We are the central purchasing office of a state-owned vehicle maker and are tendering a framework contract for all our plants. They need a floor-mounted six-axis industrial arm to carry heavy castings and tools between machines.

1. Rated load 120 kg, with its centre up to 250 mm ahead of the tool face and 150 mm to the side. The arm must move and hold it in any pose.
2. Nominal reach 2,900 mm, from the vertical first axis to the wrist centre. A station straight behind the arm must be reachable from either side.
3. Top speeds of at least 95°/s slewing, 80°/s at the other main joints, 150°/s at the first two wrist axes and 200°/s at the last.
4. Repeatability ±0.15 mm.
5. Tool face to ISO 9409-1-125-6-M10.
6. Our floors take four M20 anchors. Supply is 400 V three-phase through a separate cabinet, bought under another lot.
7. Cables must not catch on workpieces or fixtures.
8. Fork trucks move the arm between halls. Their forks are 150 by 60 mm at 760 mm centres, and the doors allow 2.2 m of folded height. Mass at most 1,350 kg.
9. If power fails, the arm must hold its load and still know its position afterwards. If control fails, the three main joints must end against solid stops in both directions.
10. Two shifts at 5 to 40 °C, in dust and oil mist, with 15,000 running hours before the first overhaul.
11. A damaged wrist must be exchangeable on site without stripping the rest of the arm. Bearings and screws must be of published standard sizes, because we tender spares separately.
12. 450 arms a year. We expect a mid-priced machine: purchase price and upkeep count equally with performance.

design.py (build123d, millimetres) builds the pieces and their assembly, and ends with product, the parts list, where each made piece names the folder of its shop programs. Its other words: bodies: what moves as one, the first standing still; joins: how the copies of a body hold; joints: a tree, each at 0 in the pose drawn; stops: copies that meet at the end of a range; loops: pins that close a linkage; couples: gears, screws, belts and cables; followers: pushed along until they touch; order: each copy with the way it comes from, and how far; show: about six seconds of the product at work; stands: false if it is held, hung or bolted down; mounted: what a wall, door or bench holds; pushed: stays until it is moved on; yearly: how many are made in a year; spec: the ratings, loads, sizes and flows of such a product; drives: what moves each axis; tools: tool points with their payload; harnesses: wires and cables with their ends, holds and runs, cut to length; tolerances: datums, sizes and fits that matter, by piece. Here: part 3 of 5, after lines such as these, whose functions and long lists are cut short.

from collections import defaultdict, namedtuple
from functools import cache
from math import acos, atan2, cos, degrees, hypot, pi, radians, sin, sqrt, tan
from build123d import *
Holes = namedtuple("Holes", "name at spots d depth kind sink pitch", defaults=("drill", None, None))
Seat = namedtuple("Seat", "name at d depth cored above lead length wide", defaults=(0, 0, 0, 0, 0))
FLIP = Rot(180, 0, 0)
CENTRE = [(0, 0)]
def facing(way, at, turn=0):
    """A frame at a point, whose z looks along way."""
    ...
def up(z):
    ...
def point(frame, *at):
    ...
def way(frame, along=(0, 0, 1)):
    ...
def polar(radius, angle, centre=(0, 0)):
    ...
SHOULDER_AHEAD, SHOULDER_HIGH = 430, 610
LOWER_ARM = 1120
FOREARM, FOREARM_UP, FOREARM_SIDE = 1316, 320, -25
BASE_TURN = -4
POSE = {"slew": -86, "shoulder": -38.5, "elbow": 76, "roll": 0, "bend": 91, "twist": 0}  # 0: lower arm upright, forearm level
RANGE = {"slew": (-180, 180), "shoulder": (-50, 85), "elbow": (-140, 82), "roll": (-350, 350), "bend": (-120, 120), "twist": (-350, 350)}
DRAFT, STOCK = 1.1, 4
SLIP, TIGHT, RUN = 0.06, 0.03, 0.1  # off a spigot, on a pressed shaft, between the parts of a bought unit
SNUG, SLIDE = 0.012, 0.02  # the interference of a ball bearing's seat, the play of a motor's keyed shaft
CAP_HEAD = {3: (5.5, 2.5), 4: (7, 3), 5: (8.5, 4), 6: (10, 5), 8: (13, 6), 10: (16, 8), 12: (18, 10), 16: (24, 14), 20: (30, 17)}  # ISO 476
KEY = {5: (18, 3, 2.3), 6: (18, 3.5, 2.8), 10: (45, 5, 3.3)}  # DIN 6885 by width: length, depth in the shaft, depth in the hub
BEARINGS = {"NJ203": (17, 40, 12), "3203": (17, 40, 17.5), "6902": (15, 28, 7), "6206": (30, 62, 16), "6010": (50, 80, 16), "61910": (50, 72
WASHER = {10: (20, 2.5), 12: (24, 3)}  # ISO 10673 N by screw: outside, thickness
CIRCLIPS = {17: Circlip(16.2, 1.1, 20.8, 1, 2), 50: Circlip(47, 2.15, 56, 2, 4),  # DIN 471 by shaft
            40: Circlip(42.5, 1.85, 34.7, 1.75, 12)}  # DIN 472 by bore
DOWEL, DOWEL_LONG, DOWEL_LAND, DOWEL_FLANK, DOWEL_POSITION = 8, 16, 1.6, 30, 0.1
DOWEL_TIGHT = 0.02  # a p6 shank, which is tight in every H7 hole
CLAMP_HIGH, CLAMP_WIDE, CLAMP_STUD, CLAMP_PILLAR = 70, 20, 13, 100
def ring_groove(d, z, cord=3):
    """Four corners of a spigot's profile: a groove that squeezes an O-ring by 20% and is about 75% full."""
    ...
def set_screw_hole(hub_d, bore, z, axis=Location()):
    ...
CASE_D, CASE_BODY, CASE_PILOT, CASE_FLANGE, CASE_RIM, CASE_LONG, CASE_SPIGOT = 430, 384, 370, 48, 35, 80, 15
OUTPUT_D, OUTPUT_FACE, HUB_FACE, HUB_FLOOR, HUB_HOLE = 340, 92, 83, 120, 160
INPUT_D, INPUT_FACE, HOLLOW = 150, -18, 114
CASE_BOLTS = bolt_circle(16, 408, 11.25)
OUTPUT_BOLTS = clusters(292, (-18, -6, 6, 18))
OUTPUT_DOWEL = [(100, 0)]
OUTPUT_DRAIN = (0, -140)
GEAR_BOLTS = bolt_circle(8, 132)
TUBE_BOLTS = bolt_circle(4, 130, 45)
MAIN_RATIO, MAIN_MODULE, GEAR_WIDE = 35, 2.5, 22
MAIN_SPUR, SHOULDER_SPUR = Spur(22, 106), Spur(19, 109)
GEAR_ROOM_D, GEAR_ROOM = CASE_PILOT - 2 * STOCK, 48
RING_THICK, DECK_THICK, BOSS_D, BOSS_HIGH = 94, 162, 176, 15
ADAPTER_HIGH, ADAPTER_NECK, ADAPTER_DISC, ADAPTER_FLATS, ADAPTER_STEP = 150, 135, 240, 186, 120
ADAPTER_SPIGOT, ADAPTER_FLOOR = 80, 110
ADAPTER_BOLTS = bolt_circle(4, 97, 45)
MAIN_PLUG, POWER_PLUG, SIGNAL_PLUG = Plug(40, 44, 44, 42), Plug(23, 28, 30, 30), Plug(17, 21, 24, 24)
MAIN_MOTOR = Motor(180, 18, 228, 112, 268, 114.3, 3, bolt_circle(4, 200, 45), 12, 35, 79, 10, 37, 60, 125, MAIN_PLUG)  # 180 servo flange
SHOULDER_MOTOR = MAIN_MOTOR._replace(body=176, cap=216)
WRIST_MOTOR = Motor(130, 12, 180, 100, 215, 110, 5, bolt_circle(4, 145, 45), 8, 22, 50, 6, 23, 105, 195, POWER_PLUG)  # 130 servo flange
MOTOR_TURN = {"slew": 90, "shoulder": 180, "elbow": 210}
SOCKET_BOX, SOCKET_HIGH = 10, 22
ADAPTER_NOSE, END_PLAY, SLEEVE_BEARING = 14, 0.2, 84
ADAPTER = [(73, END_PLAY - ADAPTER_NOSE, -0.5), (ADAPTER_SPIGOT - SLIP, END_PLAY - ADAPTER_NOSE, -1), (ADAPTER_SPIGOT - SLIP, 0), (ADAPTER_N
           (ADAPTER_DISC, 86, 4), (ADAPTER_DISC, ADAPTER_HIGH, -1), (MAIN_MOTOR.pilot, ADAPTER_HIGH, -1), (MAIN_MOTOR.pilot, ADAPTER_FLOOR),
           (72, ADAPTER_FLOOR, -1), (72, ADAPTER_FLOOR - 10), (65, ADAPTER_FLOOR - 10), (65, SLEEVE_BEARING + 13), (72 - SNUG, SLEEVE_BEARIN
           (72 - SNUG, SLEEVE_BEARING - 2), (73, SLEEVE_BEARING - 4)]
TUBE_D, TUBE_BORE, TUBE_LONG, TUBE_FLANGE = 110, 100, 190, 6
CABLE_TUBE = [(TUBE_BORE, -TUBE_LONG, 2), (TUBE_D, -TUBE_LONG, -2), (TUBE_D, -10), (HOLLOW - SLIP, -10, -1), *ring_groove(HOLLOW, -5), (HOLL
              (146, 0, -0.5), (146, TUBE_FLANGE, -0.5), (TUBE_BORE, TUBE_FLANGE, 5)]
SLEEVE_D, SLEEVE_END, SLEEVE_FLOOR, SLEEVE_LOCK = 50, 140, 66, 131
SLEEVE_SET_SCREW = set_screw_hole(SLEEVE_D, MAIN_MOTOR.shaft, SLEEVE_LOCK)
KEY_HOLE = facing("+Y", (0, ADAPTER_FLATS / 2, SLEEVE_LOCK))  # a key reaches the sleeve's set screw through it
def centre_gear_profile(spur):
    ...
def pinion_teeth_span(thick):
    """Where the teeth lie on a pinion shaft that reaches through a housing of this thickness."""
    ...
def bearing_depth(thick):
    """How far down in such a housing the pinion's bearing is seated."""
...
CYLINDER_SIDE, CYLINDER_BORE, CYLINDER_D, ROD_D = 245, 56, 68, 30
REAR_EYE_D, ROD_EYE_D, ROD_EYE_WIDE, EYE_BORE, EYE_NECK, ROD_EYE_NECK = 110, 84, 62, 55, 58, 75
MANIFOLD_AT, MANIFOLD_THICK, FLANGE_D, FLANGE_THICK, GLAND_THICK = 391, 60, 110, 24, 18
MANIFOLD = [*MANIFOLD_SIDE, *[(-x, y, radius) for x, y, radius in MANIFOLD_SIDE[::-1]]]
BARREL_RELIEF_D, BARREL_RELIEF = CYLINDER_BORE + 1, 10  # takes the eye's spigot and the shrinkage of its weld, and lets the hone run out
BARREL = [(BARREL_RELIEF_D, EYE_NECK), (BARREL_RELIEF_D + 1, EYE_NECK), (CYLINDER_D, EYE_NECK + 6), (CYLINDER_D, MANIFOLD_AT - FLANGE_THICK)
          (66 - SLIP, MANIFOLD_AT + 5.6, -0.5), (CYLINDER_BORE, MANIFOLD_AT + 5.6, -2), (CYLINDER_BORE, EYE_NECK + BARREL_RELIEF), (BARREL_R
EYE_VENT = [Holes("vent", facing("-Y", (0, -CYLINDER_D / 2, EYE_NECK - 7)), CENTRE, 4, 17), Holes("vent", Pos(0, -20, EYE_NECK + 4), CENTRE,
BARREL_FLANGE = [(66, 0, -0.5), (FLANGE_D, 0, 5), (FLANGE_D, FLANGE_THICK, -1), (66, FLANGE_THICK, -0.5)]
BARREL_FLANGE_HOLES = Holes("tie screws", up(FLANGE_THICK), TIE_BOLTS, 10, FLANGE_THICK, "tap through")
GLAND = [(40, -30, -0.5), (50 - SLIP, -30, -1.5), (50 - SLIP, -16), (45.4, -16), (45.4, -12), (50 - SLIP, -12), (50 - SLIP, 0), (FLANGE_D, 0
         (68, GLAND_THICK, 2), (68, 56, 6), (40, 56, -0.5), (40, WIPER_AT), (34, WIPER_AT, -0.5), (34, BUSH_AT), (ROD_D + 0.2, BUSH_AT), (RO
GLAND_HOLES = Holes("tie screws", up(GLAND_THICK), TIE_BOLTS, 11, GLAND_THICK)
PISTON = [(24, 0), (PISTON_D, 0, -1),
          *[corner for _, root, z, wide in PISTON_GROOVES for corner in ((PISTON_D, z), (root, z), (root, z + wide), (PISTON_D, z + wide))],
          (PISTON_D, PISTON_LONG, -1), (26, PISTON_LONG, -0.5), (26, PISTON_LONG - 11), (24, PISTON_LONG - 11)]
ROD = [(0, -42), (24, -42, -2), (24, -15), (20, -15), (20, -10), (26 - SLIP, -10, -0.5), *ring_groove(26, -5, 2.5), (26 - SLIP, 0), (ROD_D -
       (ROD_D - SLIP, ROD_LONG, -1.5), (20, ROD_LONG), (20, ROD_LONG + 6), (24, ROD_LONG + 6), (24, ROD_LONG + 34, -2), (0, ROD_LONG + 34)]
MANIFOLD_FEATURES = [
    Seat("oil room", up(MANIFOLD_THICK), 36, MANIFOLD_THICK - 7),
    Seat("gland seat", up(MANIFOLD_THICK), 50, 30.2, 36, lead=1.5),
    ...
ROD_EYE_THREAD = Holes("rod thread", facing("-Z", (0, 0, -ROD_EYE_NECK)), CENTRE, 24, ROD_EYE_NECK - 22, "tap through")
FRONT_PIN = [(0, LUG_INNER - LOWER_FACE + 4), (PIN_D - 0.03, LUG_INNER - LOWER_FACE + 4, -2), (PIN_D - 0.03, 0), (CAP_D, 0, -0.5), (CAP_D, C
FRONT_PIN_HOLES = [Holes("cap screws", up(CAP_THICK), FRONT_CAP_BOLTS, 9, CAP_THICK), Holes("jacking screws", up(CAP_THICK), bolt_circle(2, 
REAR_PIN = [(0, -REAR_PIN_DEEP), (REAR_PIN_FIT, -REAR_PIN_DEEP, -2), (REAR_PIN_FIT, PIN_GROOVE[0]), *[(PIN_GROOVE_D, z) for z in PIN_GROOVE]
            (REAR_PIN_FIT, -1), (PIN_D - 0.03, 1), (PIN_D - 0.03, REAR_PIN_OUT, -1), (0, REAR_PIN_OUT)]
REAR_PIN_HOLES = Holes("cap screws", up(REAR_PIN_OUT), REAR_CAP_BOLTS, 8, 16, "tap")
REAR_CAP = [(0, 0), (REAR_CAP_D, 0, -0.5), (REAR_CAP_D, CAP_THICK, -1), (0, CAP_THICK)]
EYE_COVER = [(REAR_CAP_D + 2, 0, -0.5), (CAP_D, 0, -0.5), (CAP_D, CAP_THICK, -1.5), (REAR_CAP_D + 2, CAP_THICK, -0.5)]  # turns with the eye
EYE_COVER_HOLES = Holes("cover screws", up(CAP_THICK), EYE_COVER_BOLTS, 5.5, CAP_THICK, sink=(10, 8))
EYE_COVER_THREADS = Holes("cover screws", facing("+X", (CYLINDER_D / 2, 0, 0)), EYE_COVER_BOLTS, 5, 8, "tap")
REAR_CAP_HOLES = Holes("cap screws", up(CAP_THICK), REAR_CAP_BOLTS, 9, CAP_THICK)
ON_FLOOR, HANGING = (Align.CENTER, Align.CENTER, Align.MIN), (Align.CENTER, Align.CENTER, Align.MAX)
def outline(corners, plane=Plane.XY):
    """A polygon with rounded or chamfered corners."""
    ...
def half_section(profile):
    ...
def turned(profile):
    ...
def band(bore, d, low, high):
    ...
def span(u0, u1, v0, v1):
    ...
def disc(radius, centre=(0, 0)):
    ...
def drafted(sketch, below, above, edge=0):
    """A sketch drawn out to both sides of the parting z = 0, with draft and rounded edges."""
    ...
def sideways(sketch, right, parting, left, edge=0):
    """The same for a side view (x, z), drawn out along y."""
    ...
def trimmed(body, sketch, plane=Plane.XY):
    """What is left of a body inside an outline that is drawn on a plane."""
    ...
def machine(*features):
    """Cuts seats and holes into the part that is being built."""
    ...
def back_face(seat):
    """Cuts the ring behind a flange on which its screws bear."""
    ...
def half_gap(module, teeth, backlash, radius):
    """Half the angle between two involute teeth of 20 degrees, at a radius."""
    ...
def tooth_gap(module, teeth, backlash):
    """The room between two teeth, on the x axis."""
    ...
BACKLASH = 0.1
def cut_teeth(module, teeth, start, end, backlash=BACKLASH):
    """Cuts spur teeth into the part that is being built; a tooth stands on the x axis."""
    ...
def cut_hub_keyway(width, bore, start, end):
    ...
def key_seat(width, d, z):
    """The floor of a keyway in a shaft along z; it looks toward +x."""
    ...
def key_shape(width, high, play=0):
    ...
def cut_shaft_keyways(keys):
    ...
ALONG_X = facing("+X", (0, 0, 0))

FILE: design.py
def forearm_body():
    with BuildSketch() as pad:
        RectangleRounded(PAD_SIZE[0] + 3, PAD_SIZE[1] + 3, 14)
    with BuildPart() as body:
        add(ALONG_X * turned(FOREARM_OUTSIDE))
        with Locations([(x, 0) for x in PADS]):
            add(drafted(pad.sketch, 0, PAD_HIGH + PAD_BLEND))
        fillet([edge for edge in body.edges(Select.NEW) if edge.center().Z > 0], PAD_BLEND)
        with Locations([(x, 0, PAD_HIGH) for x in PADS]):
            Box(PAD_SIZE[0] + 20, PAD_SIZE[1] + 20, 2 * PAD_BLEND, align=ON_FLOOR, mode=Mode.SUBTRACT)
    return body.part


@cache
def make_forearm():
    with BuildPart() as forearm:
        add(forearm_body())
        add(ALONG_X * turned(FOREARM_ROOM), mode=Mode.SUBTRACT)
        back_face(FOREARM_SCREW_FACE)
        machine(*FOREARM_FEATURES, *FOREARM_JIG_HOLES)
    return forearm.part


def wrist_body():
    with BuildSketch() as side:
        with Locations((-70, 0)):
            SlotCenterToCenter(140, 2 * BARREL_R)
    with BuildPart() as box:
        add(trimmed(drafted(span(-185, 80, *NECK_SIDES), 70, 70), side.sketch, Plane.XZ))
        fillet([edge for edge in box.edges() if abs(edge.center().Y) > 40 and abs(edge.center().Z) > 5 and edge.center().X > -180], 5)
    with BuildPart() as body:
        add(ALONG_X * turned(NECK))
        add(box.part)
        add(BEND_SEAT * turned(WRIST_DRUM))
        add(Rot(0, -BEND_GAUGE, 0) * sideways(oval(11, 45, BEND_GAUGE_R), NECK_SIDES[1] - 5, NECK_SIDES[1] - 5, BARREL_FACE - 1))  # lug for the mastering gauge
    return body.part


def wrist_room():
    with BuildPart() as room:
        add(ALONG_X * turned(NECK_ROOM))
        add(BEND_SEAT * turned(DRUM_ROOM))
    return room.part


@cache
def make_wrist_body():
    with BuildPart() as wrist:
        add(wrist_body())
        add(wrist_room(), mode=Mode.SUBTRACT)
        back_face(NECK_SCREW_FACE)
        machine(*WRIST_BODY_FEATURES, *WRIST_BODY_JIG_HOLES)
    return wrist.part


def oval(radius, start=0, end=CROSS_AT):
    with BuildSketch() as sketch:
        with Locations(((start + end) / 2, 0)):
            SlotCenterToCenter(end - start, 2 * radius)
    return sketch.sketch


def head_body():
    high, end = HEAD_RING_R + 5, TWIST_SEAT.position.X + STOCK + 1
    with BuildPart() as body:
        add(trimmed(drafted(span(-140, 140, HEAD_RING[0] - STOCK - 2, HEAD_RING[1]), high, high), disc(HEAD_RING_R), Plane.XZ))
        add(trimmed(drafted(outline(HEAD_ARM_PLAN), high, high), outline(HEAD_ARM_SIDE), Plane.XZ))
        add(trimmed(drafted(span(HEAD_PLATE[0], end, -120, 120), high, high), disc(HEAD_DRUM_D / 2), Plane.YZ))
        add(trimmed(drafted(span(-90, 210, OVAL[0], OVAL[1] + STOCK), high, high), oval(OVAL_R), Plane.XZ))
        add(trimmed(drafted(outline([(70, HEAD_BOSS_END, 25), (170, HEAD_BOSS_END), (170, 80), (70, 80)]), high, high), oval(HEAD_BOSS_R, CROSS_AT, 180), Plane.XZ))
        add(drafted(outline(HEAD_RIB), HEAD_RIB_THICK / 2, HEAD_RIB_THICK / 2, 2))
    return body.part


def head_room():
    """The ring's bore and the ways for the bearings, the mitre gears and the reducer."""
    mouth = TWIST_REDUCER.pilot - 2 * STOCK
    with BuildPart() as room:
        add(RING_FACE * turned(band(0, HEAD_RING_BORE - 2 * STOCK, -80, 20)))
        add(OVAL_FACE * turned(band(0, 72, -260, 20)))
        add(facing("+Y", (CROSS_AT, 0, 0)) * turned([(0, -32), (58, -32, 6), (58, 34), (47, 36), (47, OVAL[1] + 20), (0, OVAL[1] + 20)]))
        add(TWIST_SEAT * turned([(0, CROSS_AT - 218), (56, CROSS_AT - 218), (56, -32), (mouth, -32, 3), (mouth, 20), (0, 20)]))
    return room.part


@cache
def make_wrist_head():
    with BuildPart() as head:
        add(head_body())
        add(head_room(), mode=Mode.SUBTRACT)
        machine(*HEAD_FEATURES, *HEAD_JIG_HOLES)
    return head.part


# ================================================================ turned, milled and cut pieces
def turned_and_drilled(profile, *features):
    with BuildPart() as piece:
        revolve(half_section(profile), Axis.Z)
        machine(*features)
    return piece.part


@cache
def make_pocket_half():
    """Two of these channels, welded edge to edge, make a fork pocket."""
    half, high = POCKET_WIDE / 2, POCKET_HIGH / 2
    section = [(-half, high), (-half, 0, 2 * POCKET_WALL), (half, 0, 2 * POCKET_WALL), (half, high), (half - POCKET_WALL, high),
               (half - POCKET_WALL, POCKET_WALL, POCKET_WALL), (POCKET_WALL - half, POCKET_WALL, POCKET_WALL), (POCKET_WALL - half, high)]
    with BuildPart() as channel:
        extrude(outline(section, Plane.YZ), POCKET_LONG / 2, both=True)
    return channel.part


@cache
def make_pocket_strap():
    with BuildPart() as strap:
        extrude(outline(STRAP), STRAP_THICK)
        Hole(STRAP_HOLE / 2)
    return strap.part


PANEL_THREADS = [*[Holes("socket screws", Pos(*at, PANEL_THICK), SOCKET_BOLTS, 4, PANEL_THICK, "tap through") for at in PANEL_SOCKETS],
                 Holes("board spacers and signal socket", Pos(*BOARD_AT, PANEL_THICK), BOARD_BOLTS + SIGNAL_BOLTS, 3, PANEL_THICK, "tap through"),
                 Holes("cell holder", CELL_PORT, CENTRE, 20, PANEL_THICK, "tap through", pitch=1)]


def panel_blank():
    with BuildSketch() as blank:
        RectangleRounded(*PANEL_SIZE, PANEL_CORNER)
        with Locations(PANEL_BOLTS):
            Circle(PANEL_HOLE / 2, mode=Mode.SUBTRACT)
        with Locations(PANEL_SOCKETS):
            RectangleRounded(*SOCKET_CUTOUT, 2, mode=Mode.SUBTRACT)
        with Locations(BOARD_AT):
            Circle(SIGNAL_CUTOUT / 2, mode=Mode.SUBTRACT)
    return blank.sketch

@cache
def make_connector_plate():
    with BuildPart() as plate:
        extrude(panel_blank(), PANEL_THICK)
        machine(*PANEL_THREADS)
    return plate.part


@cache
def make_cable_tray():
    with BuildPart() as tray:
        with BuildSketch():
            Circle(TRAY_D / 2)
            with Locations(TRAY_BOLTS):
                Circle(2.75, mode=Mode.SUBTRACT)
        extrude(amount=TRAY_THICK)
    return tray.part


def gasket_blank():
    with BuildSketch() as blank:
        RectangleRounded(*PANEL_SIZE, PANEL_CORNER)
        RectangleRounded(*WINDOW, PANEL_CORNER, mode=Mode.SUBTRACT)
        with Locations(PANEL_BOLTS):
            Circle(PANEL_HOLE / 2, mode=Mode.SUBTRACT)
    return blank.sketch


@cache
def make_panel_gasket():
    with BuildPart() as gasket:
        extrude(gasket_blank(), GASKET_THICK)
    return gasket.part


@cache
def make_encoder_board():
    with BuildPart() as board:
        with BuildSketch():
            Rectangle(*BOARD_SIZE)
            with Locations(BOARD_BOLTS):
                Circle(1.6, mode=Mode.SUBTRACT)
        extrude(amount=BOARD_THICK)
    return board.part


CENTRE_GEAR_HOLES = Holes("gear screws", up(GEAR_WIDE), GEAR_BOLTS, 6.6, GEAR_WIDE, sink=(11, 7))
CABLE_TUBE_HOLES = Holes("tube screws", up(TUBE_FLANGE), TUBE_BOLTS, 6.6, TUBE_FLANGE)
ADAPTER_HOLES = [Holes("motor screws", up(ADAPTER_HIGH), MAIN_MOTOR.bolts, 12, 26, "tap"), Holes("adapter screws", up(ADAPTER_FLOOR), ADAPTER_BOLTS, 9, ADAPTER_FLOOR),
                 *oil_hole(KEY_HOLE, 38)]


@cache
def make_centre_gear(spur=MAIN_SPUR):
    with BuildPart() as gear:
        revolve(half_section(centre_gear_profile(spur)), Axis.Z)
        machine(CENTRE_GEAR_HOLES)
        cut_teeth(MAIN_MODULE, spur.gear, 0, GEAR_WIDE)
    return gear.part


def make_shoulder_centre_gear():
    return make_centre_gear(SHOULDER_SPUR)


@cache
def make_cable_tube():
    return turned_and_drilled(CABLE_TUBE, CABLE_TUBE_HOLES)


@cache
def make_motor_adapter():
    with BuildPart() as adapter:
        revolve(half_section(ADAPTER), Axis.Z)
        with Locations(up(ADAPTER_STEP)), PolarLocations(ADAPTER_FLATS / 2, 4):
            Box(40, ADAPTER_DISC, 40, align=(Align.MIN, Align.CENTER, Align.MIN), mode=Mode.SUBTRACT)
        machine(*ADAPTER_HOLES)
    return adapter.part


SLEEVE_KEYWAY = ADAPTER_HIGH - MAIN_MOTOR.key_at - 25


@cache
def make_pinion_shaft(thick=RING_THICK, spur=MAIN_SPUR):
    with BuildPart() as shaft:
        revolve(half_section(pinion_shaft_profile(thick, spur)), Axis.Z)
        cut_hub_keyway(MAIN_MOTOR.key, MAIN_MOTOR.shaft, SLEEVE_KEYWAY, SLEEVE_END)
        machine(SLEEVE_SET_SCREW)
        cut_teeth(MAIN_MODULE, spur.pinion, *pinion_teeth_span(thick))
    return shaft.part


def make_slew_pinion_shaft():
    return make_pinion_shaft(DECK_THICK)


def make_shoulder_pinion_shaft():
    return make_pinion_shaft(spur=SHOULDER_SPUR)


@cache
def make_stop_block():
    with BuildPart() as block:
        extrude(outline(STOP), STOP_LONG)
        machine(*STOP_FEATURES, *BUFFER_HOLES)
    return block.part


@cache
def make_stop_pin():
    return turned_and_drilled(STOP_PIN, STOP_PIN_THREAD)


@cache
def make_stop_slider():
    with BuildPart() as slider:
        extrude(outline(SLIDER), SLIDER_WIDE)
        machine(SLIDER_HOLE)
    return slider.part


@cache
def make_stop_rod():  # keeps slider and buffers in their track
    with BuildPart() as rod:
        Cylinder(STOP_ROD_D / 2, STOP_ROD_LONG)
    return rod.part


def keyed_gear(profile, teeth, key, *holes):
    """A spur gear of the wrist drive, with a keyway under a tooth."""
    start, end = min(corner[1] for corner in profile), max(corner[1] for corner in profile)
    with BuildPart() as gear:
        revolve(half_section(profile), Axis.Z)
        if key:
            cut_hub_keyway(key, profile[0][0], start, end)
        if holes:
            machine(*holes)
        cut_teeth(WRIST_MODULE, teeth, start, end)
    return gear.part


@cache
def wheel(name):
    return keyed_gear(wheel_profile(TRAINS[name]), WHEEL_TEETH, WHEEL_KEY, wheel_set_screw(TRAINS[name]))


@cache
def motor_pinion(name):
    return keyed_gear(motor_pinion_profile(TRAINS[name]), MOTOR_TEETH, WRIST_MOTOR.key, PINION_SET_SCREW)


NEEDLE_LONG, NEEDLE_SEAT = 12, 16
ROLL_INPUT = ROLL_SEAT.position.X - ROLL_REDUCER.spigot
FRONT_SEAT = {"roll": NEEDLE_SEAT, "bend": 30}
STUB_KEYS = {"bend": [(6, 35, 62)], "twist": [(5, 17, 33)]}


def shaft_keys(name):
    train = TRAINS[name]
    return [(WHEEL_KEY, train.seat, z + WHEEL_LONG / 2) for z in (train.wheel_at, *[ROLL_INPUT] * (name == "roll"))]


def tube_bore(bore, start, end, end_seat=NEEDLE_SEAT):
    """Corners of a profile from its end back to its start. Each mouth takes a drawn-cup needle bearing for the next shaft, and a lip seal behind it."""
    if not bore:
        return [(0, end), (0, start)]
    return [(bore + 1, end, -0.3), (bore + 1, end - end_seat), (bore, end - end_seat), (bore, start + NEEDLE_SEAT), (bore + 1, start + NEEDLE_SEAT), (bore + 1, start, -0.3)]


def long_shaft_profile(name):
    """Every wheel stops on a shoulder, and no keyway or square edge passes under a seal's lip."""
    train = TRAINS[name]
    d, seat, shoulder = train.d + SNUG, train.seat + SNUG, train.wheel_at + WHEEL_LONG
    if name == "roll":
        body = [(train.d - 1.5, shoulder), (d, shoulder + 2), (d, ROLL_INPUT - 2), (train.d - 1.5, ROLL_INPUT), (seat, ROLL_INPUT), (seat, train.end, -1)]
    else:
        body = [(d, shoulder), *splined_end(train.d, SPLINES[name], train.end - SPLINES[name].long - RUN_OUT)]
    return [(seat, train.start, -1), (seat, shoulder), *body, *tube_bore(train.bore, train.start, train.end, FRONT_SEAT.get(name))]


def stub_profile(name):
    train, start = TRAINS[name], STUB_FROM[name]
    end = splined_end(train.d, SPLINES[name], SPLINES[name].shoulder)
    if name == "bend":
        seat = [(train.d + TIGHT, start, -1), (train.d + TIGHT, LARGE_MITRE.back), (39, LARGE_MITRE.back), (39, LARGE_MITRE.back + 2), (train.d + SNUG, LARGE_MITRE.back + 2)]
    else:
        seat = [(train.d + SNUG, start, -0.5)]
    return [*seat, *end, *tube_bore(train.bore, start, end[-1][1])]


def spline_span(profile, spline):
    end = max(corner[1] for corner in profile)
    return end - spline.long, end


def splined_shaft(profile, keys, spline):
    with BuildPart() as shaft:
        revolve(half_section(profile), Axis.Z)
        cut_shaft_keyways(keys)
        if spline:
            cut_teeth(SPLINE_MODULE, spline.teeth, *spline_span(profile, spline), SPLINE_PLAY)
    return shaft.part


@cache
def long_shaft(name):
    return splined_shaft(long_shaft_profile(name), shaft_keys(name), SPLINES.get(name))


@cache
def make_bend_stub_shaft():
    return splined_shaft(stub_profile("bend"), STUB_KEYS["bend"], SPLINES["bend"])


@cache
def make_twist_stub_shaft():
    return splined_shaft(stub_profile("twist"), STUB_KEYS["twist"], SPLINES["twist"])


def coupling_profile(spline):
    bore = SPLINE_MODULE * (spline.teeth - 2)
    return [(bore, spline.shoulder, -0.3), (spline.d, spline.shoulder, -0.5), (spline.d, spline.end, -1), (bore, spline.end, -0.6)]


def splined_bore(spline):
    """The corners of a broach for a coupling; the room for a tooth lies on the x axis."""
    radii = [SPLINE_MODULE * (spline.teeth / 2 + high) for high in (-1.1, -0.4, 0.4, 1.2)]
    flank = [(radius, 180 / spline.teeth - half_gap(SPLINE_MODULE, spline.teeth, 0, radius)) for radius in radii]
    return [polar(radius, 360 * k / spline.teeth + side * half) for k in range(spline.teeth) for side in (-1, 1) for radius, half in flank[::-side]]


def coupling(spline):
    with BuildPart() as sleeve:
        revolve(half_section(coupling_profile(spline)), Axis.Z)
        extrude(outline(splined_bore(spline)), spline.end, mode=Mode.SUBTRACT)
        machine(coupling_set_screw(spline))
    return sleeve.part


@cache
def make_bend_coupling():
    return coupling(SPLINES["bend"])


@cache
def make_twist_coupling():
    return coupling(SPLINES["twist"])


def make_roll_wheel():
    return wheel("roll")


def make_bend_wheel():
    return wheel("bend")


def make_twist_wheel():
    return wheel("twist")


def make_roll_pinion():
    return motor_pinion("roll")


def make_bend_pinion():
    return motor_pinion("bend")


def make_twist_pinion():
    return motor_pinion("twist")


def make_roll_shaft():
    return long_shaft("roll")


def make_bend_shaft():
    return long_shaft("bend")


def make_twist_shaft():
    return long_shaft("twist")


@cache
def make_transfer_gear():
    return keyed_gear(TRANSFER_GEAR, TRANSFER_TEETH, 5)


@cache
def make_idler_gear():
    return keyed_gear(IDLER_GEAR, TRANSFER_TEETH, None)


def keyed_shaft(profile, keys):
    with BuildPart() as shaft:
        revolve(half_section(profile), Axis.Z)
        cut_shaft_keyways(keys)
    return shaft.part


@cache
def make_cross_shaft():
    return keyed_shaft(CROSS_SHAFT, CROSS_KEYS)


@cache
def make_bend_input_shaft():
    return keyed_shaft(BEND_STUB, BEND_STUB_KEYS)


@cache
def make_twist_input_shaft():
    return keyed_shaft(TWIST_STUB, TWIST_STUB_KEYS)


@cache
def make_idler_pin():
    return turned(IDLER_PIN)


@cache
def make_bearing_cartridge():
    return turned(CARTRIDGE)


@cache
def make_bend_journal():
    return turned_and_drilled(JOURNAL, JOURNAL_HOLES)


@cache
def make_bearing_shield():
    return turned(SHIELD)


@cache
def make_neck_sleeve():
    return turned_and_drilled(NECK_SLEEVE, *NECK_SLEEVE_HOLES)


@cache
def make_seal_plate():
    return turned(SEAL_PLATE)


@cache
def make_slew_spacer():
    return turned(SLEW_SPACER)


@cache
def make_twist_spacer():
    return turned_and_drilled(TWIST_SPACER, *TWIST_SPACER_HOLES)


@cache
def make_roll_flange():
    return turned_and_drilled(ROLL_FLANGE, *ROLL_FLANGE_FEATURES, ROLL_FLANGE_GAUGE)


@cache
def make_round_cover():
    return turned_and_drilled(ROUND_COVER, *ROUND_COVER_FEATURES)


COVER_EDGE = 1.5


@cache
def make_oval_cover():
    with BuildPart() as cover:
        extrude(oval(OVAL_R), COVER_THICK)
        chamfer(cover.edges().group_by(Axis.Z)[-1], COVER_EDGE)
        with BuildSketch():
            add(oval(COVER_SEAL_R + COVER_GROOVE[0] / 2))
            add(oval(COVER_SEAL_R - COVER_GROOVE[0] / 2), mode=Mode.SUBTRACT)
        extrude(amount=COVER_GROOVE[1], mode=Mode.SUBTRACT)
        machine(*OVAL_COVER_FEATURES)
    return cover.part


@cache
def make_tool_flange():
    return turned_and_drilled(TOOL_FLANGE, *TOOL_FLANGE_FEATURES, TOOL_FLANGE_GAUGE)


@cache
def make_cylinder_barrel():
    return turned(BARREL)


@cache
def make_barrel_flange():
    return turned_and_drilled(BARREL_FLANGE, BARREL_FLANGE_HOLES)


@cache
def make_rod_gland():
    return turned_and_drilled(GLAND, GLAND_HOLES)


@cache
def make_piston():
    return turned(PISTON)


@cache
def make_piston_rod():
    return turned(ROD)


def eye_outline(d, neck_wide, neck):
    """A disc with a neck that ends at v = neck."""
    with BuildSketch() as sketch:
        Circle(d / 2)
        with Locations((0, neck / 2)):
            Rectangle(neck_wide, abs(neck))
        fillet([vertex for vertex in sketch.vertices() if 1 < abs(vertex.Y) < abs(neck) - 1], 14)
    return sketch.sketch


def eye_bore(wide):
    return Seat("bearing bore", facing("+X", (wide / 2, 0, 0)), EYE_BORE - 2 * TIGHT, wide + 1, lead=1)


REAR_EYE, ROD_EYE, EYE_SPIGOT = (REAR_EYE_D, CYLINDER_D, EYE_NECK), (ROD_EYE_D, 48, -ROD_EYE_NECK), 4
REAR_NIPPLE, ROD_NIPPLE = facing("+Y", (0, REAR_EYE_D / 2, 0)), facing("-Y", (0, -ROD_EYE_D / 2, 0))


def grease_way(at):
    """From a nipple to the room between an eye's two bearings."""
    return [Holes("grease way", at, CENTRE, 5, at.position.length - EYE_BORE / 2 + 1), Holes("grease nipple", at, CENTRE, 6, 8, "tap through")]


@cache
def make_rear_eye():
    with BuildPart() as eye:
        extrude(Plane.YZ * eye_outline(*REAR_EYE), CYLINDER_D / 2, both=True)
        with Locations(up(EYE_NECK)):
            Cylinder(BARREL_RELIEF_D / 2 - RUN, EYE_SPIGOT, align=ON_FLOOR)
        machine(eye_bore(CYLINDER_D), *grease_way(REAR_NIPPLE), *EYE_VENT, EYE_COVER_THREADS)
    return eye.part


@cache
def make_rod_eye():
    with BuildPart() as eye:
        extrude(Plane.YZ * eye_outline(*ROD_EYE), ROD_EYE_WIDE / 2, both=True)
        machine(eye_bore(ROD_EYE_WIDE), ROD_EYE_THREAD, *grease_way(ROD_NIPPLE))
    return eye.part


@cache
def make_manifold():
    with BuildPart() as manifold:
        extrude(outline(MANIFOLD), MANIFOLD_THICK)
        machine(*MANIFOLD_FEATURES)
    return manifold.part


@cache
def make_front_pin():
    return turned_and_drilled(FRONT_PIN, *FRONT_PIN_HOLES)


@cache
def make_rear_pin():
    return turned_and_drilled(REAR_PIN, REAR_PIN_HOLES)


@cache
def make_rear_cap():
    return turned_and_drilled(REAR_CAP, REAR_CAP_HOLES)


@cache
def make_eye_cover():
    return turned_and_drilled(EYE_COVER, EYE_COVER_HOLES)


# ================================================================ bought units and standard parts
def rotor_room(profile):
    """The room in which the moving part of a bought unit turns: its collar with running play."""
    (_, low), (d, _), (_, high), _ = profile
    return half_section(band(0, d + 2 * RUN, low - RUN, high + RUN))


MAIN_OUTPUT, MAIN_RACE = band(HOLLOW, OUTPUT_D, -10, OUTPUT_FACE), band(HOLLOW, OUTPUT_D + 16, 8, 66)
MAIN_INPUT, MAIN_INPUT_RACE = band(HOLLOW, INPUT_D, INPUT_FACE, 60), band(HOLLOW, INPUT_D + 20, 0, 50)
MAIN_OUTPUT_THREADS = [Holes("link", up(OUTPUT_FACE), OUTPUT_BOLTS, 16, 27), Holes("tube", up(OUTPUT_FACE), TUBE_BOLTS, 6, 13),
                       Holes("drain", up(OUTPUT_FACE), [OUTPUT_DRAIN], 10, 12, pitch=1)]
MAIN_INPUT_THREADS = [Holes("gear", up(INPUT_FACE) * FLIP, GEAR_BOLTS, 6, 13)]


def spigot(profile):
    """A band that slips into a pilot of its nominal size."""
    (bore, low), (d, _), (_, high), _ = profile
    return half_section([(bore, low), (d - SLIP, low, -0.5), (d - SLIP, high, -0.5), (bore, high)])


def grooved_spigot(d, long):
    """A case's spigot with the groove for a 3 mm O-ring, from its end up to the seat."""
    return [(0, -long), (d - SLIP, -long, -1), *ring_groove(d, -7), (d - SLIP, 0)]


@cache
def make_main_reducer_case():
    with BuildPart() as case:
        revolve(half_section([*grooved_spigot(CASE_PILOT, CASE_SPIGOT), (CASE_D, 0), (CASE_D, CASE_FLANGE), (CASE_BODY, CASE_FLANGE), (CASE_BODY, CASE_LONG, -2), (0, CASE_LONG)]), Axis.Z)
        with BuildSketch(Plane.XY.offset(CASE_RIM)):
            with PolarLocations(CASE_D / 2, len(CASE_BOLTS)):
                RectangleRounded(40, 52, 10)
        extrude(amount=CASE_FLANGE - CASE_RIM, mode=Mode.SUBTRACT)
        for profile in (MAIN_OUTPUT, MAIN_RACE, MAIN_INPUT):
            revolve(rotor_room(profile), Axis.Z, mode=Mode.SUBTRACT)
        machine(Holes("case", up(CASE_FLANGE), CASE_BOLTS, 13.5, CASE_FLANGE), Seat("gear clearance", up(-CASE_SPIGOT) * FLIP, 280, 1.5))
    return case.part


@cache
def make_main_reducer_output():
    with BuildPart() as output:
        revolve(spigot(MAIN_OUTPUT), Axis.Z)
        revolve(half_section(MAIN_RACE), Axis.Z)
        for profile in (MAIN_INPUT, MAIN_INPUT_RACE):
            revolve(rotor_room(profile), Axis.Z, mode=Mode.SUBTRACT)
        machine(*MAIN_OUTPUT_THREADS, Holes("dowel", up(OUTPUT_FACE), OUTPUT_DOWEL, DOWEL, DOWEL_LONG / 2), Holes("oil way", up(OUTPUT_FACE), [OUTPUT_DRAIN], 8, OUTPUT_FACE + 10))
    return output.part


@cache
def make_main_reducer_input():
    with BuildPart() as hub:
        revolve(spigot(MAIN_INPUT), Axis.Z)
        revolve(half_section(MAIN_INPUT_RACE), Axis.Z)
        machine(*MAIN_INPUT_THREADS)
    return hub.part


REDUCERS = {"roll": ROLL_REDUCER, "bend": BEND_REDUCER, "twist": TWIST_REDUCER}


def output_bands(unit):
    return band(0, unit.output_d, 0.5, unit.face), band(0, unit.output_d + 12, 6, unit.body - 6)


def input_bands(unit):
    return band(unit.bore, unit.input_d, -unit.spigot, 0), band(unit.bore, unit.input_d + 16, 8 - unit.spigot, -8)


def output_threads(unit):
    return Holes("output", up(unit.face), unit.output_bolts, unit.output_screw, 19)


@cache
def make_wrist_reducer_case(name):
    unit = REDUCERS[name]
    with BuildPart() as case:
        revolve(half_section([*grooved_spigot(unit.pilot, unit.spigot), (unit.flange_d, 0), (unit.flange_d, unit.flange, -0.5), (unit.body_d, unit.flange),
                              (unit.body_d, unit.body, -1), (0, unit.body)]), Axis.Z)
        for profile in (*output_bands(unit), *input_bands(unit), band(0, unit.input_d - 4, -5, 5)):
            revolve(rotor_room(profile), Axis.Z, mode=Mode.SUBTRACT)
        machine(Holes("case", up(unit.flange), unit.bolts, unit.screw + 1, unit.flange))
    return case.part

@cache
def make_wrist_reducer_output(name):
    unit = REDUCERS[name]
    flange, race = output_bands(unit)
    with BuildPart() as output:
        revolve(spigot(flange), Axis.Z)
        revolve(half_section(race), Axis.Z)
        if name == "roll":
            Hole(unit.bore / 2 + 2)
        machine(output_threads(unit), Holes("dowels", up(unit.face), unit.dowels, DOWEL, DOWEL_LONG / 2))
    return output.part


@cache
def make_wrist_reducer_input(name):
    unit = REDUCERS[name]
    with BuildPart() as hub:
        for profile in input_bands(unit):
            revolve(half_section(profile), Axis.Z)
        if name == "roll":
            end = -unit.spigot - ROLL_NECK_LONG
            revolve(half_section([(ROLL_NECK_BORE, end, -0.5), (ROLL_NECK_D, end, -2), (ROLL_NECK_D, -unit.spigot), (ROLL_NECK_BORE, -unit.spigot)]), Axis.Z)
        cut_hub_keyway(unit.key, unit.bore, -unit.spigot, 0)
    return hub.part


MOTORS = {"Main": MAIN_MOTOR, "Shoulder": SHOULDER_MOTOR, "Wrist": WRIST_MOTOR}


def motor_sockets(motor):
    """The mouths of a motor's two sockets, with the plug that each takes."""
    return [(facing("+X", (motor.square / 2 + SOCKET_HIGH, 0, z)), plug) for z, plug in ((motor.power, motor.plug), (motor.signal, SIGNAL_PLUG))]


def rotor_bands(motor):
    return band(0, motor.shaft - SLIDE, -motor.shaft_long, motor.body - 10), band(0, motor.square / 2, 30, motor.body - 50)


@cache
def make_motor(size):
    """A servo motor's case; brake and encoder sit under its rear cap."""
    motor = MOTORS[size]
    half, flute = motor.square / 2, motor.bolts[0][0] - motor.screw
    with BuildPart() as case:
        with BuildSketch() as flange:
            Rectangle(motor.square, motor.square)
            chamfer(flange.vertices(), motor.screw)
        extrude(amount=motor.flange)
        with BuildSketch(Plane.XY.offset(motor.flange)):
            Rectangle(motor.square - 2, motor.square - 2)
            with GridLocations(2 * (flute + half), 2 * (flute + half), 2, 2):
                RectangleRounded(motor.square, motor.square, motor.screw + 2, mode=Mode.SUBTRACT)
            with PolarLocations(half - 1, 3, 90, 270), GridLocations(1, flute * 1.4, 1, 2):
                Rectangle(5, 4, mode=Mode.SUBTRACT)
        extrude(amount=motor.body - motor.flange)
        for z in (motor.flange + 8, motor.body - 45):  # seams of the end shields
            with BuildSketch(Plane.XY.offset(z)):
                Rectangle(motor.square, motor.square)
                Rectangle(motor.square - 4, motor.square - 4, mode=Mode.SUBTRACT)
            extrude(amount=1.5, mode=Mode.SUBTRACT)
        with BuildSketch(Plane.XY.offset(motor.body)), PolarLocations(half - 6, 4, 22):  # heads of the tie screws
            Circle(4.25)
            RegularPolygon(2, 6, major_radius=False, mode=Mode.SUBTRACT)
        extrude(amount=5)
        revolve(half_section([(0, motor.body), (motor.cap_d, motor.body), (motor.cap_d - 4, motor.cap, 5), (0, motor.cap)]), Axis.Z)
        Cylinder((motor.pilot - SLIP) / 2, motor.spigot, align=HANGING)
        for mouth, plug in motor_sockets(motor):
            with BuildSketch(Plane(mouth * up(SOCKET_BOX - SOCKET_HIGH))):
                RectangleRounded(plug.d + 14, plug.d + 12, 4)
            extrude(amount=-40)
            with Locations(mouth):
                Cylinder(plug.thread / 2, SOCKET_HIGH, align=HANGING)
        for profile in rotor_bands(motor):
            revolve(rotor_room(profile), Axis.Z, mode=Mode.SUBTRACT)
        machine(Holes("flange", up(motor.flange), motor.bolts, motor.screw * 1.125, motor.flange))
    return case.part


@cache
def make_rotor(size):
    motor = MOTORS[size]
    with BuildPart() as rotor:
        for profile in rotor_bands(motor):
            revolve(half_section(profile), Axis.Z)
        add(key_seat(motor.key, motor.shaft, -motor.key_at) * make_key(motor.key))
    return rotor.part


def plug_tail(plug):
    """Where the cable leaves an angled plug."""
    return facing("+X", (plug.tail, 0, plug.high - plug.d / 2 + 1))


@cache
def make_plug(plug):
    with BuildPart() as shell:
        revolve(half_section([(0, 0), (plug.thread, 0), (plug.thread, -10), (plug.d + 2, -10, -0.5), (plug.d + 2, 3, -0.5), (plug.d, 3), (plug.d, plug.high, 2), (0, plug.high)]), Axis.Z)
        with Locations(plug_tail(plug)):
            Cylinder(plug.d / 2 - 4, plug.tail, align=HANGING)
    return shell.part


@cache
def make_panel_socket():
    """A bulkhead housing with a locking lever at each end, three modules of two large contacts and one of twenty small ones."""
    with BuildPart() as socket:
        with BuildSketch(Plane.XY.offset(14)):
            RectangleRounded(124, 49, 3)
            Rectangle(114, 44, mode=Mode.SUBTRACT)
            Rectangle(36, 50, mode=Mode.SUBTRACT)
        extrude(amount=12)
        with BuildSketch(Plane.XZ), Locations((-24, 20), (24, 20)):
            Circle(3.5)
        extrude(amount=28, both=True)
        with BuildSketch():
            RectangleRounded(113, 43, 4)
            with Locations(SOCKET_BOLTS):
                Circle(2.25, mode=Mode.SUBTRACT)
        extrude(amount=4)
        with BuildSketch():
            RectangleRounded(93, 43, 4)
        extrude(amount=28)
        Box(SOCKET_CUTOUT[0] - 2, SOCKET_CUTOUT[1] - 2, 14, align=HANGING)
        with Locations(up(28)):
            Box(85, 35, 10, align=HANGING, mode=Mode.SUBTRACT)
        with Locations((-8, 0, 18)), GridLocations(15, 15, 3, 2):
            Cylinder(4, 8, align=HANGING, mode=Mode.SUBTRACT)
        with Locations((27, 0, 18)), GridLocations(5, 6, 4, 5):
            Cylinder(1.5, 8, align=HANGING, mode=Mode.SUBTRACT)
    return socket.part


CELL_D, CELL_LONG, CELL_FLOOR = 14.5, 50.5, -38.5


@cache
def make_cell_holder():
    with BuildPart() as holder:
        revolve(half_section([(0, -43), (18, -43, -1), (18, -8), (20, -8, -0.5), (20, CELL_FLOOR + CELL_LONG - 2, -0.5), (0, CELL_FLOOR + CELL_LONG - 2)]), Axis.Z)
        with BuildSketch():
            RegularPolygon(12, 6, major_radius=False)
        extrude(amount=3)
        revolve(half_section(band(0, CELL_D + 0.5, CELL_FLOOR, CELL_LONG)), Axis.Z, mode=Mode.SUBTRACT)
    return holder.part


@cache
def make_cell_cap():
    return turned([(0, 0), (20, 0), (20, -9), (24, -9, -0.5), (24, 4, 1), (0, 4)])


@cache
def make_signal_socket():
    with BuildPart() as socket:
        with BuildSketch():
            RectangleRounded(26, 26, 3)
        extrude(amount=3)
        revolve(half_section([(0, -PANEL_THICK - SPACER_LONG), (SIGNAL_CUTOUT - 0.5, -PANEL_THICK - SPACER_LONG), (SIGNAL_CUTOUT - 0.5, 9), (22, 9), (22, 22, -0.5), (18, 22), (18, 12), (0, 12)]), Axis.Z)
        machine(Holes("flange", up(3), SIGNAL_BOLTS, 3.2, 3))
    return socket.part


@cache
def make_cable_clamp(bore):
    """A rubber-lined clamp on an M8 stud with its lock nut; the bundle runs along x."""
    with BuildPart() as clamp:
        revolve(half_section([(0, -CLAMP_STUD), (8, -CLAMP_STUD, -0.6), (8, 6), (10, 6), (10, CLAMP_HIGH), (0, CLAMP_HIGH)]), Axis.Z)
        with BuildSketch():
            RegularPolygon(6.5, 6, major_radius=False)
        extrude(amount=6.5)
        with BuildSketch(Plane.YZ), Locations((0, CLAMP_HIGH)):
            Circle(bore / 2 + 4)
            RectangleRounded(bore + 24, 7, 1)
        extrude(amount=CLAMP_WIDE / 2, both=True)
        extrude(Plane.YZ * disc(bore / 2, (0, CLAMP_HIGH)), CLAMP_WIDE, both=True, mode=Mode.SUBTRACT)
    return clamp.part


@cache
def make_spacer(thread, flats, long, stud_long, depth):
    with BuildPart() as spacer:
        with BuildSketch():
            RegularPolygon(flats / 2, 6, major_radius=False)
        extrude(amount=long)
        Cylinder(thread / 2, stud_long, align=HANGING)
        with Locations(up(long)):
            Cylinder(thread / 2, depth, align=HANGING, mode=Mode.SUBTRACT)
    return spacer.part


def cut_hex_socket(top, flats, depth):
    with BuildSketch(Plane.XY.offset(top)) as socket:
        RegularPolygon(flats / 2, 6, major_radius=False)
    extrude(socket.sketch, -depth, mode=Mode.SUBTRACT)


@cache
def make_screw(d, long):
    head, flats = CAP_HEAD[d]
    with BuildPart() as screw:
        revolve(half_section([(0, -long), (d, -long, -min(0.6, 0.12 * d)), (d, 0), (head, 0), (head, d, -0.1 * d), (0, d)]), Axis.Z)
        cut_hex_socket(d, flats, 0.55 * d)
    return screw.part


@cache
def make_washer_screw(d, long):
    """A cap screw with a captive washer; the origin is under the washer."""
    outside, thick = WASHER[d]
    with BuildPart() as screw:
        add(up(thick) * make_screw(d, long))
        Cylinder(outside / 2, thick, align=ON_FLOOR)
    return screw.part


@cache
def make_circlip(size):
    root, _, rim, thick, gap = CIRCLIPS[size]
    with BuildPart() as clip:
        with BuildSketch():
            Circle(max(root, rim) / 2)
            Circle(min(root, rim) / 2, mode=Mode.SUBTRACT)
            Rectangle(root, gap, align=(Align.MIN, Align.CENTER), mode=Mode.SUBTRACT)
        extrude(amount=thick)
    return clip.part


@cache
def make_grease_nipple():
    with BuildPart() as nipple:
        revolve(half_section([(0, -5), (6, -5, -0.5), (6, 3), (4.5, 4), (4.5, 6), (6.5, 7.5), (4, 10), (0, 10)]), Axis.Z)
        with BuildSketch():
            RegularPolygon(3.5, 6, major_radius=False)
        extrude(amount=3)
    return nipple.part


@cache
def make_set_screw(d, long):
    with BuildPart() as screw:
        revolve(half_section([(0, -long), (d, -long, -0.6), (d, 0), (0, 0)]), Axis.Z)
        cut_hex_socket(0, d / 2, 0.39 * long)
    return screw.part


@cache
def make_key(width):
    return key_shape(width, KEY[width][1] + KEY[width][2] - 0.3, 0.02)


def locating_pin(d, long, play):
    """A profile whose lower half is pressed in, and whose upper half slides into the mate."""
    return [(0, 0), (d + DOWEL_TIGHT, 0, -0.6), (d + DOWEL_TIGHT, long / 2), (d - play, long / 2), (d - play, long, -0.6), (0, long)]


@cache
def make_dowel():
    """A diamond pin: the shank is round, and the head bears on two lands that look along y."""
    slope = tan(radians(DOWEL_FLANK))
    tip = (sqrt((DOWEL - SLIDE) ** 2 - DOWEL_LAND ** 2) + DOWEL_LAND / slope) / 2
    with BuildPart() as pin:
        revolve(half_section(locating_pin(DOWEL, DOWEL_LONG, SLIDE)), Axis.Z)
        with BuildSketch(Plane.XY.offset(DOWEL_LONG / 2)):
            Circle(DOWEL)
            Polygon((tip * slope, 0), (0, tip), (-tip * slope, 0), (0, -tip), align=None, mode=Mode.SUBTRACT)
        extrude(amount=DOWEL_LONG / 2, mode=Mode.SUBTRACT)
    return pin.part


@cache
def make_stop_dowel():
    return turned(locating_pin(*STOP_DOWEL, STOP_DOWEL_PLAY))


@cache
def make_ring(bore, d, wide):
    """A needle bearing, a shim or a washer."""
    return turned(band(bore, d, 0, wide))


def make_lip_seal(shaft, bore, wide):
    return make_ring(shaft - RUN, bore + 2 * RUN, wide)


def make_piston_ring(groove, d):
    return make_ring(groove.root, d, groove.wide - 2 * RUN)


@cache
def make_bearing_ring(number, inner):
    bore, d, wide = BEARINGS[number]
    race = bore + 0.32 * (d - bore)
    seat, balls = band(bore, race, 0, wide), band(bore, d - (d - bore) / 4, wide / 4, wide * 3 / 4)
    with BuildPart() as ring:
        if not inner:
            revolve(half_section([(0, 0), (d, 0, -0.3), (d, wide, -0.3), (0, wide)]), Axis.Z)
        for profile in (seat, balls) if bore > 20 else (seat,):
            revolve(half_section(profile) if inner else rotor_room(profile), Axis.Z, mode=Mode.ADD if inner else Mode.SUBTRACT)
        if inner:
            chamfer(ring.edges().filter_by(GeomType.CIRCLE).group_by(SortBy.RADIUS)[0], 0.3)
    return ring.part


@cache
def make_o_ring(bore, cord):
    with BuildPart() as ring:
        Torus((bore + cord) / 2, cord / 2)
    return ring.part


@cache
def make_cover_ring():
    with BuildPart() as ring:
        with BuildSketch(Plane.YZ), Locations((COVER_SEAL_R, 0)):
            Circle(1.5)
        sweep(path=oval(COVER_SEAL_R).face().outer_wire())
    return ring.part


def mitre_set_screw(gear):
    return set_screw_hole(gear.hub_d + 1, gear.bore, gear.shoulder + 4)


@cache
def make_mitre_gear(gear):
    """A straight bevel gear of 45 degrees; the apex of its cone is the origin."""
    pitch_r, slope = MITRE_MODULE * gear.teeth / 2, sqrt(0.5)
    cone = pitch_r / slope
    toe = 1 - gear.face / cone
    tip, root = [(2 * (pitch_r + h * MITRE_MODULE * slope), pitch_r - h * MITRE_MODULE * slope) for h in (1, -1.6)]
    collar = min(gear.hub_d + 9, root[0] - 6)
    with BuildPart() as wheel_body:
        revolve(half_section([(gear.bore, root[1] * toe), (root[0] * toe, root[1] * toe), (tip[0] * toe, tip[1] * toe), tip, root, (collar, root[1]),
                              (collar, gear.shoulder), (gear.hub_d + SNUG, gear.shoulder), (gear.hub_d + SNUG, gear.back, -0.5), (gear.bore, gear.back, -0.5)]), Axis.Z)
        heel = Plane((pitch_r, 0, pitch_r), (slope, 0, -slope), (slope, 0, slope)) * Pos(-cone, 0) * tooth_gap(MITRE_MODULE, gear.teeth / slope, 2 * BACKLASH).face()
        gap = Solid.make_loft([heel.outer_wire().scale(factor, about=(0, 0, 0)) for factor in (toe - 0.03, 1.03)], ruled=True)
        with PolarLocations(0, gear.teeth, start_angle=180 / gear.teeth):
            add(gap, mode=Mode.SUBTRACT)
        cut_hub_keyway(gear.key, gear.bore, 0, gear.back)
        machine(mitre_set_screw(gear))
    return wheel_body.part


@cache
def make_accumulator(d, long, neck, flats):
    """A diaphragm accumulator with its M18x1.5 port at z = 0. It is tightened from the far end, by the hexagon round its gas valve."""
    with BuildPart() as shell:
        revolve(half_section([(8, -11), (18, -11, -1), (18, 0), (28, 0), (28, neck), (d, neck, d / 2 - 15), (d, neck + long, d / 2 - 15), (22, neck + long),
                              (22, neck + long + 14, 2), (0, neck + long + 14), (0, neck + 20), (8, neck + 20)]), Axis.Z)
        revolve(half_section(band(d - 4, d + 2, neck + long / 2 - 3, neck + long / 2 + 3)), Axis.Z)
        with BuildSketch(Plane.XY.offset(neck + long)):
            RegularPolygon(flats / 2, 6, major_radius=False)
        extrude(amount=9)
    return shell.part


@cache
def make_gauge():
    with BuildPart() as gauge:
        revolve(half_section([(0, -10), (10, -10, -0.6), (10, 0), (16, 0), (16, 14), (60, 14, 3), (60, 34), (63, 34), (63, 40, 1), (55, 40), (55, 38), (0, 38)]), Axis.Z)
        with BuildSketch():
            RegularPolygon(8.5, 6, major_radius=False)
        extrude(amount=10)
        with BuildSketch(Plane.XY.offset(38)), PolarLocations(23, 9, -135, 270, endpoint=True):
            Rectangle(5, 1)
        extrude(amount=-0.4, mode=Mode.SUBTRACT)
        with BuildSketch(Plane.XY.offset(38)):
            Circle(3)
            Rectangle(1.5, 19, align=(Align.CENTER, Align.MIN))
        extrude(amount=1)
    return gauge.part


@cache
def make_bleed_screw():
    with BuildPart() as screw:
        revolve(half_section([(0, -8), (10, -8, -0.6), (10, 16, 2), (0, 16)]), Axis.Z)
        with BuildSketch():
            RegularPolygon(7, 6, major_radius=False)
        extrude(amount=8)
    return screw.part


@cache
def make_filling_valve():
    with BuildPart() as valve:
        revolve(half_section([(0, -12), (16, -12, -1), (16, 24, 2), (0, 24)]), Axis.Z)
        with BuildSketch():
            RegularPolygon(11, 6, major_radius=False)
        extrude(amount=8)
    return valve.part


@cache
def make_buffer():
    with BuildPart() as buffer:
        with BuildSketch():
            RectangleRounded(*BUFFER_SIZE, 4)
        extrude(amount=BUFFER_HIGH)
        fillet(buffer.edges().group_by(Axis.Z)[-1], 3)
        Cylinder(4, 10, align=HANGING)
    return buffer.part


@cache
def make_ring_buffer():
    return turned([(STOP_ROD_D - 0.4, 0), (RING_BUFFER_D, 0, 4), (RING_BUFFER_D, RING_BUFFER_LONG, 4), (STOP_ROD_D - 0.4, RING_BUFFER_LONG)])


# ================================================================ where each copy stands, what it moves with, and the order of assembly
BASE = Rot(0, 0, BASE_TURN)
TABLE = BASE * Rot(0, 0, POSE["slew"])
ARM = TABLE * Pos(SHOULDER_AHEAD, 0, SHOULDER_HIGH) * Rot(0, POSE["shoulder"], 0)
ELBOW = ARM * up(LOWER_ARM) * Rot(0, POSE["elbow"], 0)
TUBE = ELBOW * FOREARM_AXIS
WRIST = TUBE * Pos(FOREARM, 0, 0)
HEAD = WRIST * Rot(0, POSE["bend"], 0)

places, frames = defaultdict(list), {}
bodies, joins, joints, couples, drives = defaultdict(list, base=[]), [], [], [], []
screw_sizes, motor_copies = {}, {}


def place(piece, body, frame, pressed=None):
    """A new copy of a piece on a body; pressed names the copy that it is a press fit with."""
    places[piece].append(frame)
    name = f"{piece}-{len(places[piece])}"
    frames[name] = frame
    bodies[body].append(name)
    if pressed:
        joins.append([name, pressed, "press"])
    return name


def put(names, travel=0, frame=None):
    """A step of the order: the copies come in along their own z, from below if travel is negative."""
    names = [names] if isinstance(names, str) else list(names)
    if not travel:
        return {"put": names}
    return {"put": names, "from": way(frame or frames[names[0]], (0, 0, 1 if travel > 0 else -1)), "travel": abs(travel)}


def group(name, steps, travel=0, frame=None):
    return [{"group": name, "steps": steps}, put(f"@{name}", travel, frame)]


def screws(d, long, body, frame, spots, travel=0, washer=False):
    """Class 12.9, with a hardened washer where they bear hard on aluminium. They go in with thread locker, as do the set screws and both ends of the piston rod."""
    piece = f"{'Washer screw' if washer else 'Screw'} M{d}x{long}"
    screw_sizes[piece] = (d, long, washer)
    return put([place(piece, body, frame * Pos(*spot)) for spot in spots], travel or long + 30)


def screws_from_the_side(d, long, body, frame, spots, outward=None, washer=False):
    """Screws that have something above them: each comes in sideways, over its hole."""
    names = screws(d, long, body, frame, spots, washer=washer)["put"]
    return [{"put": [name], "path": [way(frame, (0, 0, long + 2)), way(frame, outward(*spot) if outward else (2 * spot[0], 2 * spot[1], 0))]} for name, spot in zip(names, spots)]


def stretched(piece, body, frame):
    """A ring that is opened to go into its groove."""
    return {"put": [place(piece, body, frame)], "in_place": "opened"}


def o_ring(bore, cord, body, frame):
    return stretched(f"O-ring {bore}x{cord}", body, frame)


def bearing(number, frame, shaft_body, shaft, housing_body, housing):
    return [place(f"Bearing {number} inner", shaft_body, frame, shaft), place(f"Bearing {number} outer", housing_body, frame, housing)]


def keys(body, frame, seats):
    return put([place(f"Key {width}", body, frame * key_seat(width, d, z)) for width, d, z in seats], 30)


def dowels(body, host, features):
    """Each is pressed home in the bare piece, on the bench, with its lands square to the line from the pilot's axis."""
    return [put(place("Dowel", body, frames[host] * seat.at * Pos(x, y, -seat.depth) * Rot(0, 0, degrees(atan2(y, x))), host), 30)
            for seat in features if seat.name == "dowel seat" for x, y in seat.spots]


def oil_plug(body, frame):
    return put(place("Oil plug", body, frame * up(-1)), 30)


def set_screw(body, frame, hole, long=6, travel=0):
    """Its tip stands on the shaft."""
    return put(place(f"Set screw M{hole.d}x{long}", body, frame * hole.at * up(long + 1 - hole.depth - SLIDE / 2)), travel or 5 * long)


def pilot_ring(d, body, seat):
    """An O-ring in the corner between a spigot and its flange."""
    return o_ring(d, 2, body, seat * up(-0.8))


def hinge(name, on, frame, moves=None):
    limits = {"range": [limit - POSE[name] for limit in RANGE[name]]} if name in RANGE else {}
    joints.append({"name": name, "type": "hinge", "on": on, "moves": moves or name, "at": point(frame), "axis": way(frame), **limits})


def couple(follows, drive, ratio, follower, driver, **more):
    couples.append({"follows": follows, "drive": drive, "ratio": ratio, "between": [follower, driver], **more})


def in_mesh(turn, toward, teeth, other_teeth):
    """How a spur gear stands to mesh with one that is turned by turn and sees it in the direction toward."""
    return toward + 180 + 180 / other_teeth - (turn - toward) * teeth / other_teeth


# The motors give their rated torque without end up to 1500 rpm (2000 at the wrist), and their rated power from there to 3000.
# A drive's speed is the axis' top speed, reached at that lower torque; rated torque and top speed aren't meant together.
MOTOR_SPEED, EFFICIENCY = 3000 * 6, 0.83  # degrees a second
MOTOR_TORQUE = {"Main": 35, "Shoulder": 28, "Wrist": 9.5}  # N m, rated
PEAK = {"slew": 12000, "shoulder": 12000, "elbow": 12000, "roll": 1780, "bend": 2000, "twist": 1400}  # N m: the reducers' limits, all under three times the motors' rating


def motor_steps(axis, size, body, seat, rotor_frame, gearing, coupled=None):
    case, rotor = place(f"{size} motor", body, seat), place(f"{size} rotor", f"{axis} motor", rotor_frame)
    motor_copies[axis] = (case, size, body)
    drives.append({"joint": axis, "by": [case, rotor], "rated": round(MOTOR_TORQUE[size] * gearing * EFFICIENCY), "peak": PEAK[axis],
                   "speed": round(MOTOR_SPEED / gearing), "brake": True, **({"with": coupled} if coupled else {})})
    return case, rotor


def main_drive(axis, body, housing, seat, thick, hub_body, hub, size="Main", spur=MAIN_SPUR):
    """Motor, pinion shaft, centre gear and hollow reducer of a main axis: the steps for the reducer, for the link on its output, and for the motor."""
    fast, rotor_body = f"{axis} input", f"{axis} motor"
    unit = [place("Main reducer case", body, seat), place("Main reducer output", hub_body, hub), place("Main reducer input", fast, seat)]
    gear_frame, tube_frame = seat * up(INPUT_FACE) * FLIP, hub * up(OUTPUT_FACE)
    gear = place("Shoulder centre gear" if axis == "shoulder" else "Centre gear", fast, gear_frame)
    unused_drain = [] if axis == "slew" else [oil_plug(hub_body, tube_frame * Pos(*OUTPUT_DRAIN))]
    reducer = [put(place("Lip seal 110", body, seat * up(-GEAR_ROOM - 13), housing), 120),
               *group(f"{axis} reducer", [put(unit), o_ring(365, 3, body, seat * up(-7)),
                                          put(gear, 40), screws(6, 25, fast, gear_frame * up(GEAR_WIDE - 7), GEAR_BOLTS),
                                          *group(f"{axis} cable tube", [put(place("Cable tube", hub_body, tube_frame)), o_ring(109, 3, hub_body, tube_frame * up(-5))], TUBE_LONG + 20, tube_frame),
                                          screws(6, 16, hub_body, tube_frame * up(TUBE_FLANGE), TUBE_BOLTS), *unused_drain], 300, seat),
               screws(12, 70, body, seat * up(CASE_FLANGE), CASE_BOLTS)]
    mount, shaft_frame = adapter_seat(seat, thick, MOTOR_TURN[axis]), adapter_seat(seat, thick, in_mesh(0, 0, spur.gear, spur.pinion))
    shaft = place("Pinion shaft" if axis == "elbow" else f"{axis.capitalize()} pinion shaft", rotor_body, shaft_frame)
    adapter = place("Motor adapter", body, mount)
    case, rotor = motor_steps(axis, size, body, mount * up(ADAPTER_HIGH), shaft_frame * up(ADAPTER_HIGH), MAIN_RATIO * spur.gear / spur.pinion)
    foot = mount * up(-bearing_depth(thick))
    clips = [put(place("Circlip 50", rotor_body, shaft_frame * up(z + RUN)), 260) for z in circlip_grooves(thick)]
    spacer = [put(place("Slew spacer", body, foot * up(BEARINGS["6010"][2])), 260)] if axis == "slew" else []
    motor = [*group(f"{axis} adapter", [put(shaft), set_screw(rotor_body, shaft_frame, SLEEVE_SET_SCREW),
                                        put(bearing("6010", foot, rotor_body, shaft, body, housing), 260), *clips, *spacer,
                                        put(bearing("61910", mount * up(SLEEVE_BEARING), rotor_body, shaft, body, adapter), 80), put(adapter, 170),
                                        put(place("Lip seal 50", body, mount * up(ADAPTER_FLOOR - 10), adapter), 70), pilot_ring(ADAPTER_SPIGOT, body, mount)], thick + 250, mount),
             screws(8, 130, body, mount * up(ADAPTER_FLOOR), ADAPTER_BOLTS, 190),
             put([case, rotor], 120),
             screws(12, 40, body, mount * up(ADAPTER_HIGH + MAIN_MOTOR.flange), MAIN_MOTOR.bolts, 310),
             oil_plug(body, mount * KEY_HOLE)]  # before this plug goes in, the set screw is turned to the hole and tightened
    hinge(fast, body, seat)
    hinge(rotor_body, body, mount * FLIP)
    couple(fast, axis, -MAIN_RATIO, unit[2], unit[1] if axis == "shoulder" else unit[0], unit=True)
    couple(rotor_body, fast, -spur.gear / spur.pinion, shaft, gear)
    return reducer, screws(16, 50, hub_body, hub * up(HUB_FLOOR), OUTPUT_BOLTS, 220), motor


def wrist_reducer(axis, body, output_body, fast, seat, input_frame, output_frame=None):
    title = axis.capitalize()
    unit = [place(f"{title} reducer case", body, seat), place(f"{title} reducer output", output_body, output_frame or seat), place(f"{title} reducer input", fast, input_frame)]
    hinge(fast, body, seat)
    couple(fast, axis, -REDUCERS[axis].ratio, unit[2], unit[1], unit=True)
    return unit, o_ring(REDUCERS[axis].pilot - 5, 3, body, seat * up(-7))


hinge("slew", "base", BASE * up(SLEW_HIGH - 40), "turntable")
hinge("shoulder", "turntable", TABLE * SHOULDER_SEAT * up(40), "lower arm")
hinge("elbow", "lower arm", ELBOW * ELBOW_SEAT * up(40), "upper arm")
hinge("roll", "upper arm", TUBE * ROLL_SEAT * up(10), "wrist")
hinge("bend", "wrist", WRIST * facing("+Y", (0, 0, 0)), "head")
hinge("twist", "head", HEAD * TWIST_SEAT * up(20), "flange")

base, turntable = place("Base", "base", BASE), place("Turntable", "turntable", TABLE)
lower_arm, elbow_housing = place("Lower arm", "lower arm", ARM), place("Elbow housing", "upper arm", ELBOW)
forearm, wrist, head = place("Forearm", "upper arm", TUBE), place("Wrist body", "wrist", WRIST), place("Wrist head", "head", HEAD)

# ---------------------------------------------------------------- axes 1 to 3
slew_reducer, base_screws, slew_motor = main_drive("slew", "turntable", turntable, TABLE * SLEW_SEAT, DECK_THICK, "base", BASE * BASE_HUB)
shoulder_reducer, shoulder_screws, shoulder_motor = main_drive("shoulder", "turntable", turntable, TABLE * SHOULDER_SEAT, RING_THICK, "lower arm", ARM * LOWER_HUB, "Shoulder", SHOULDER_SPUR)
elbow_reducer, elbow_screws, elbow_motor = main_drive("elbow", "upper arm", elbow_housing, ELBOW * ELBOW_SEAT, RING_THICK, "lower arm", ARM * UPPER_HUB)
base_clamp = place("Cable clamp 38", "base", BASE * BASE_CLAMP)
slider = place("Stop slider", "slew stop", BASE * facing("+X", (-SLEW_STOP_R - SLIDER_WIDE / 2, 0, TRACK_TOP - TRACK_DEEP)))
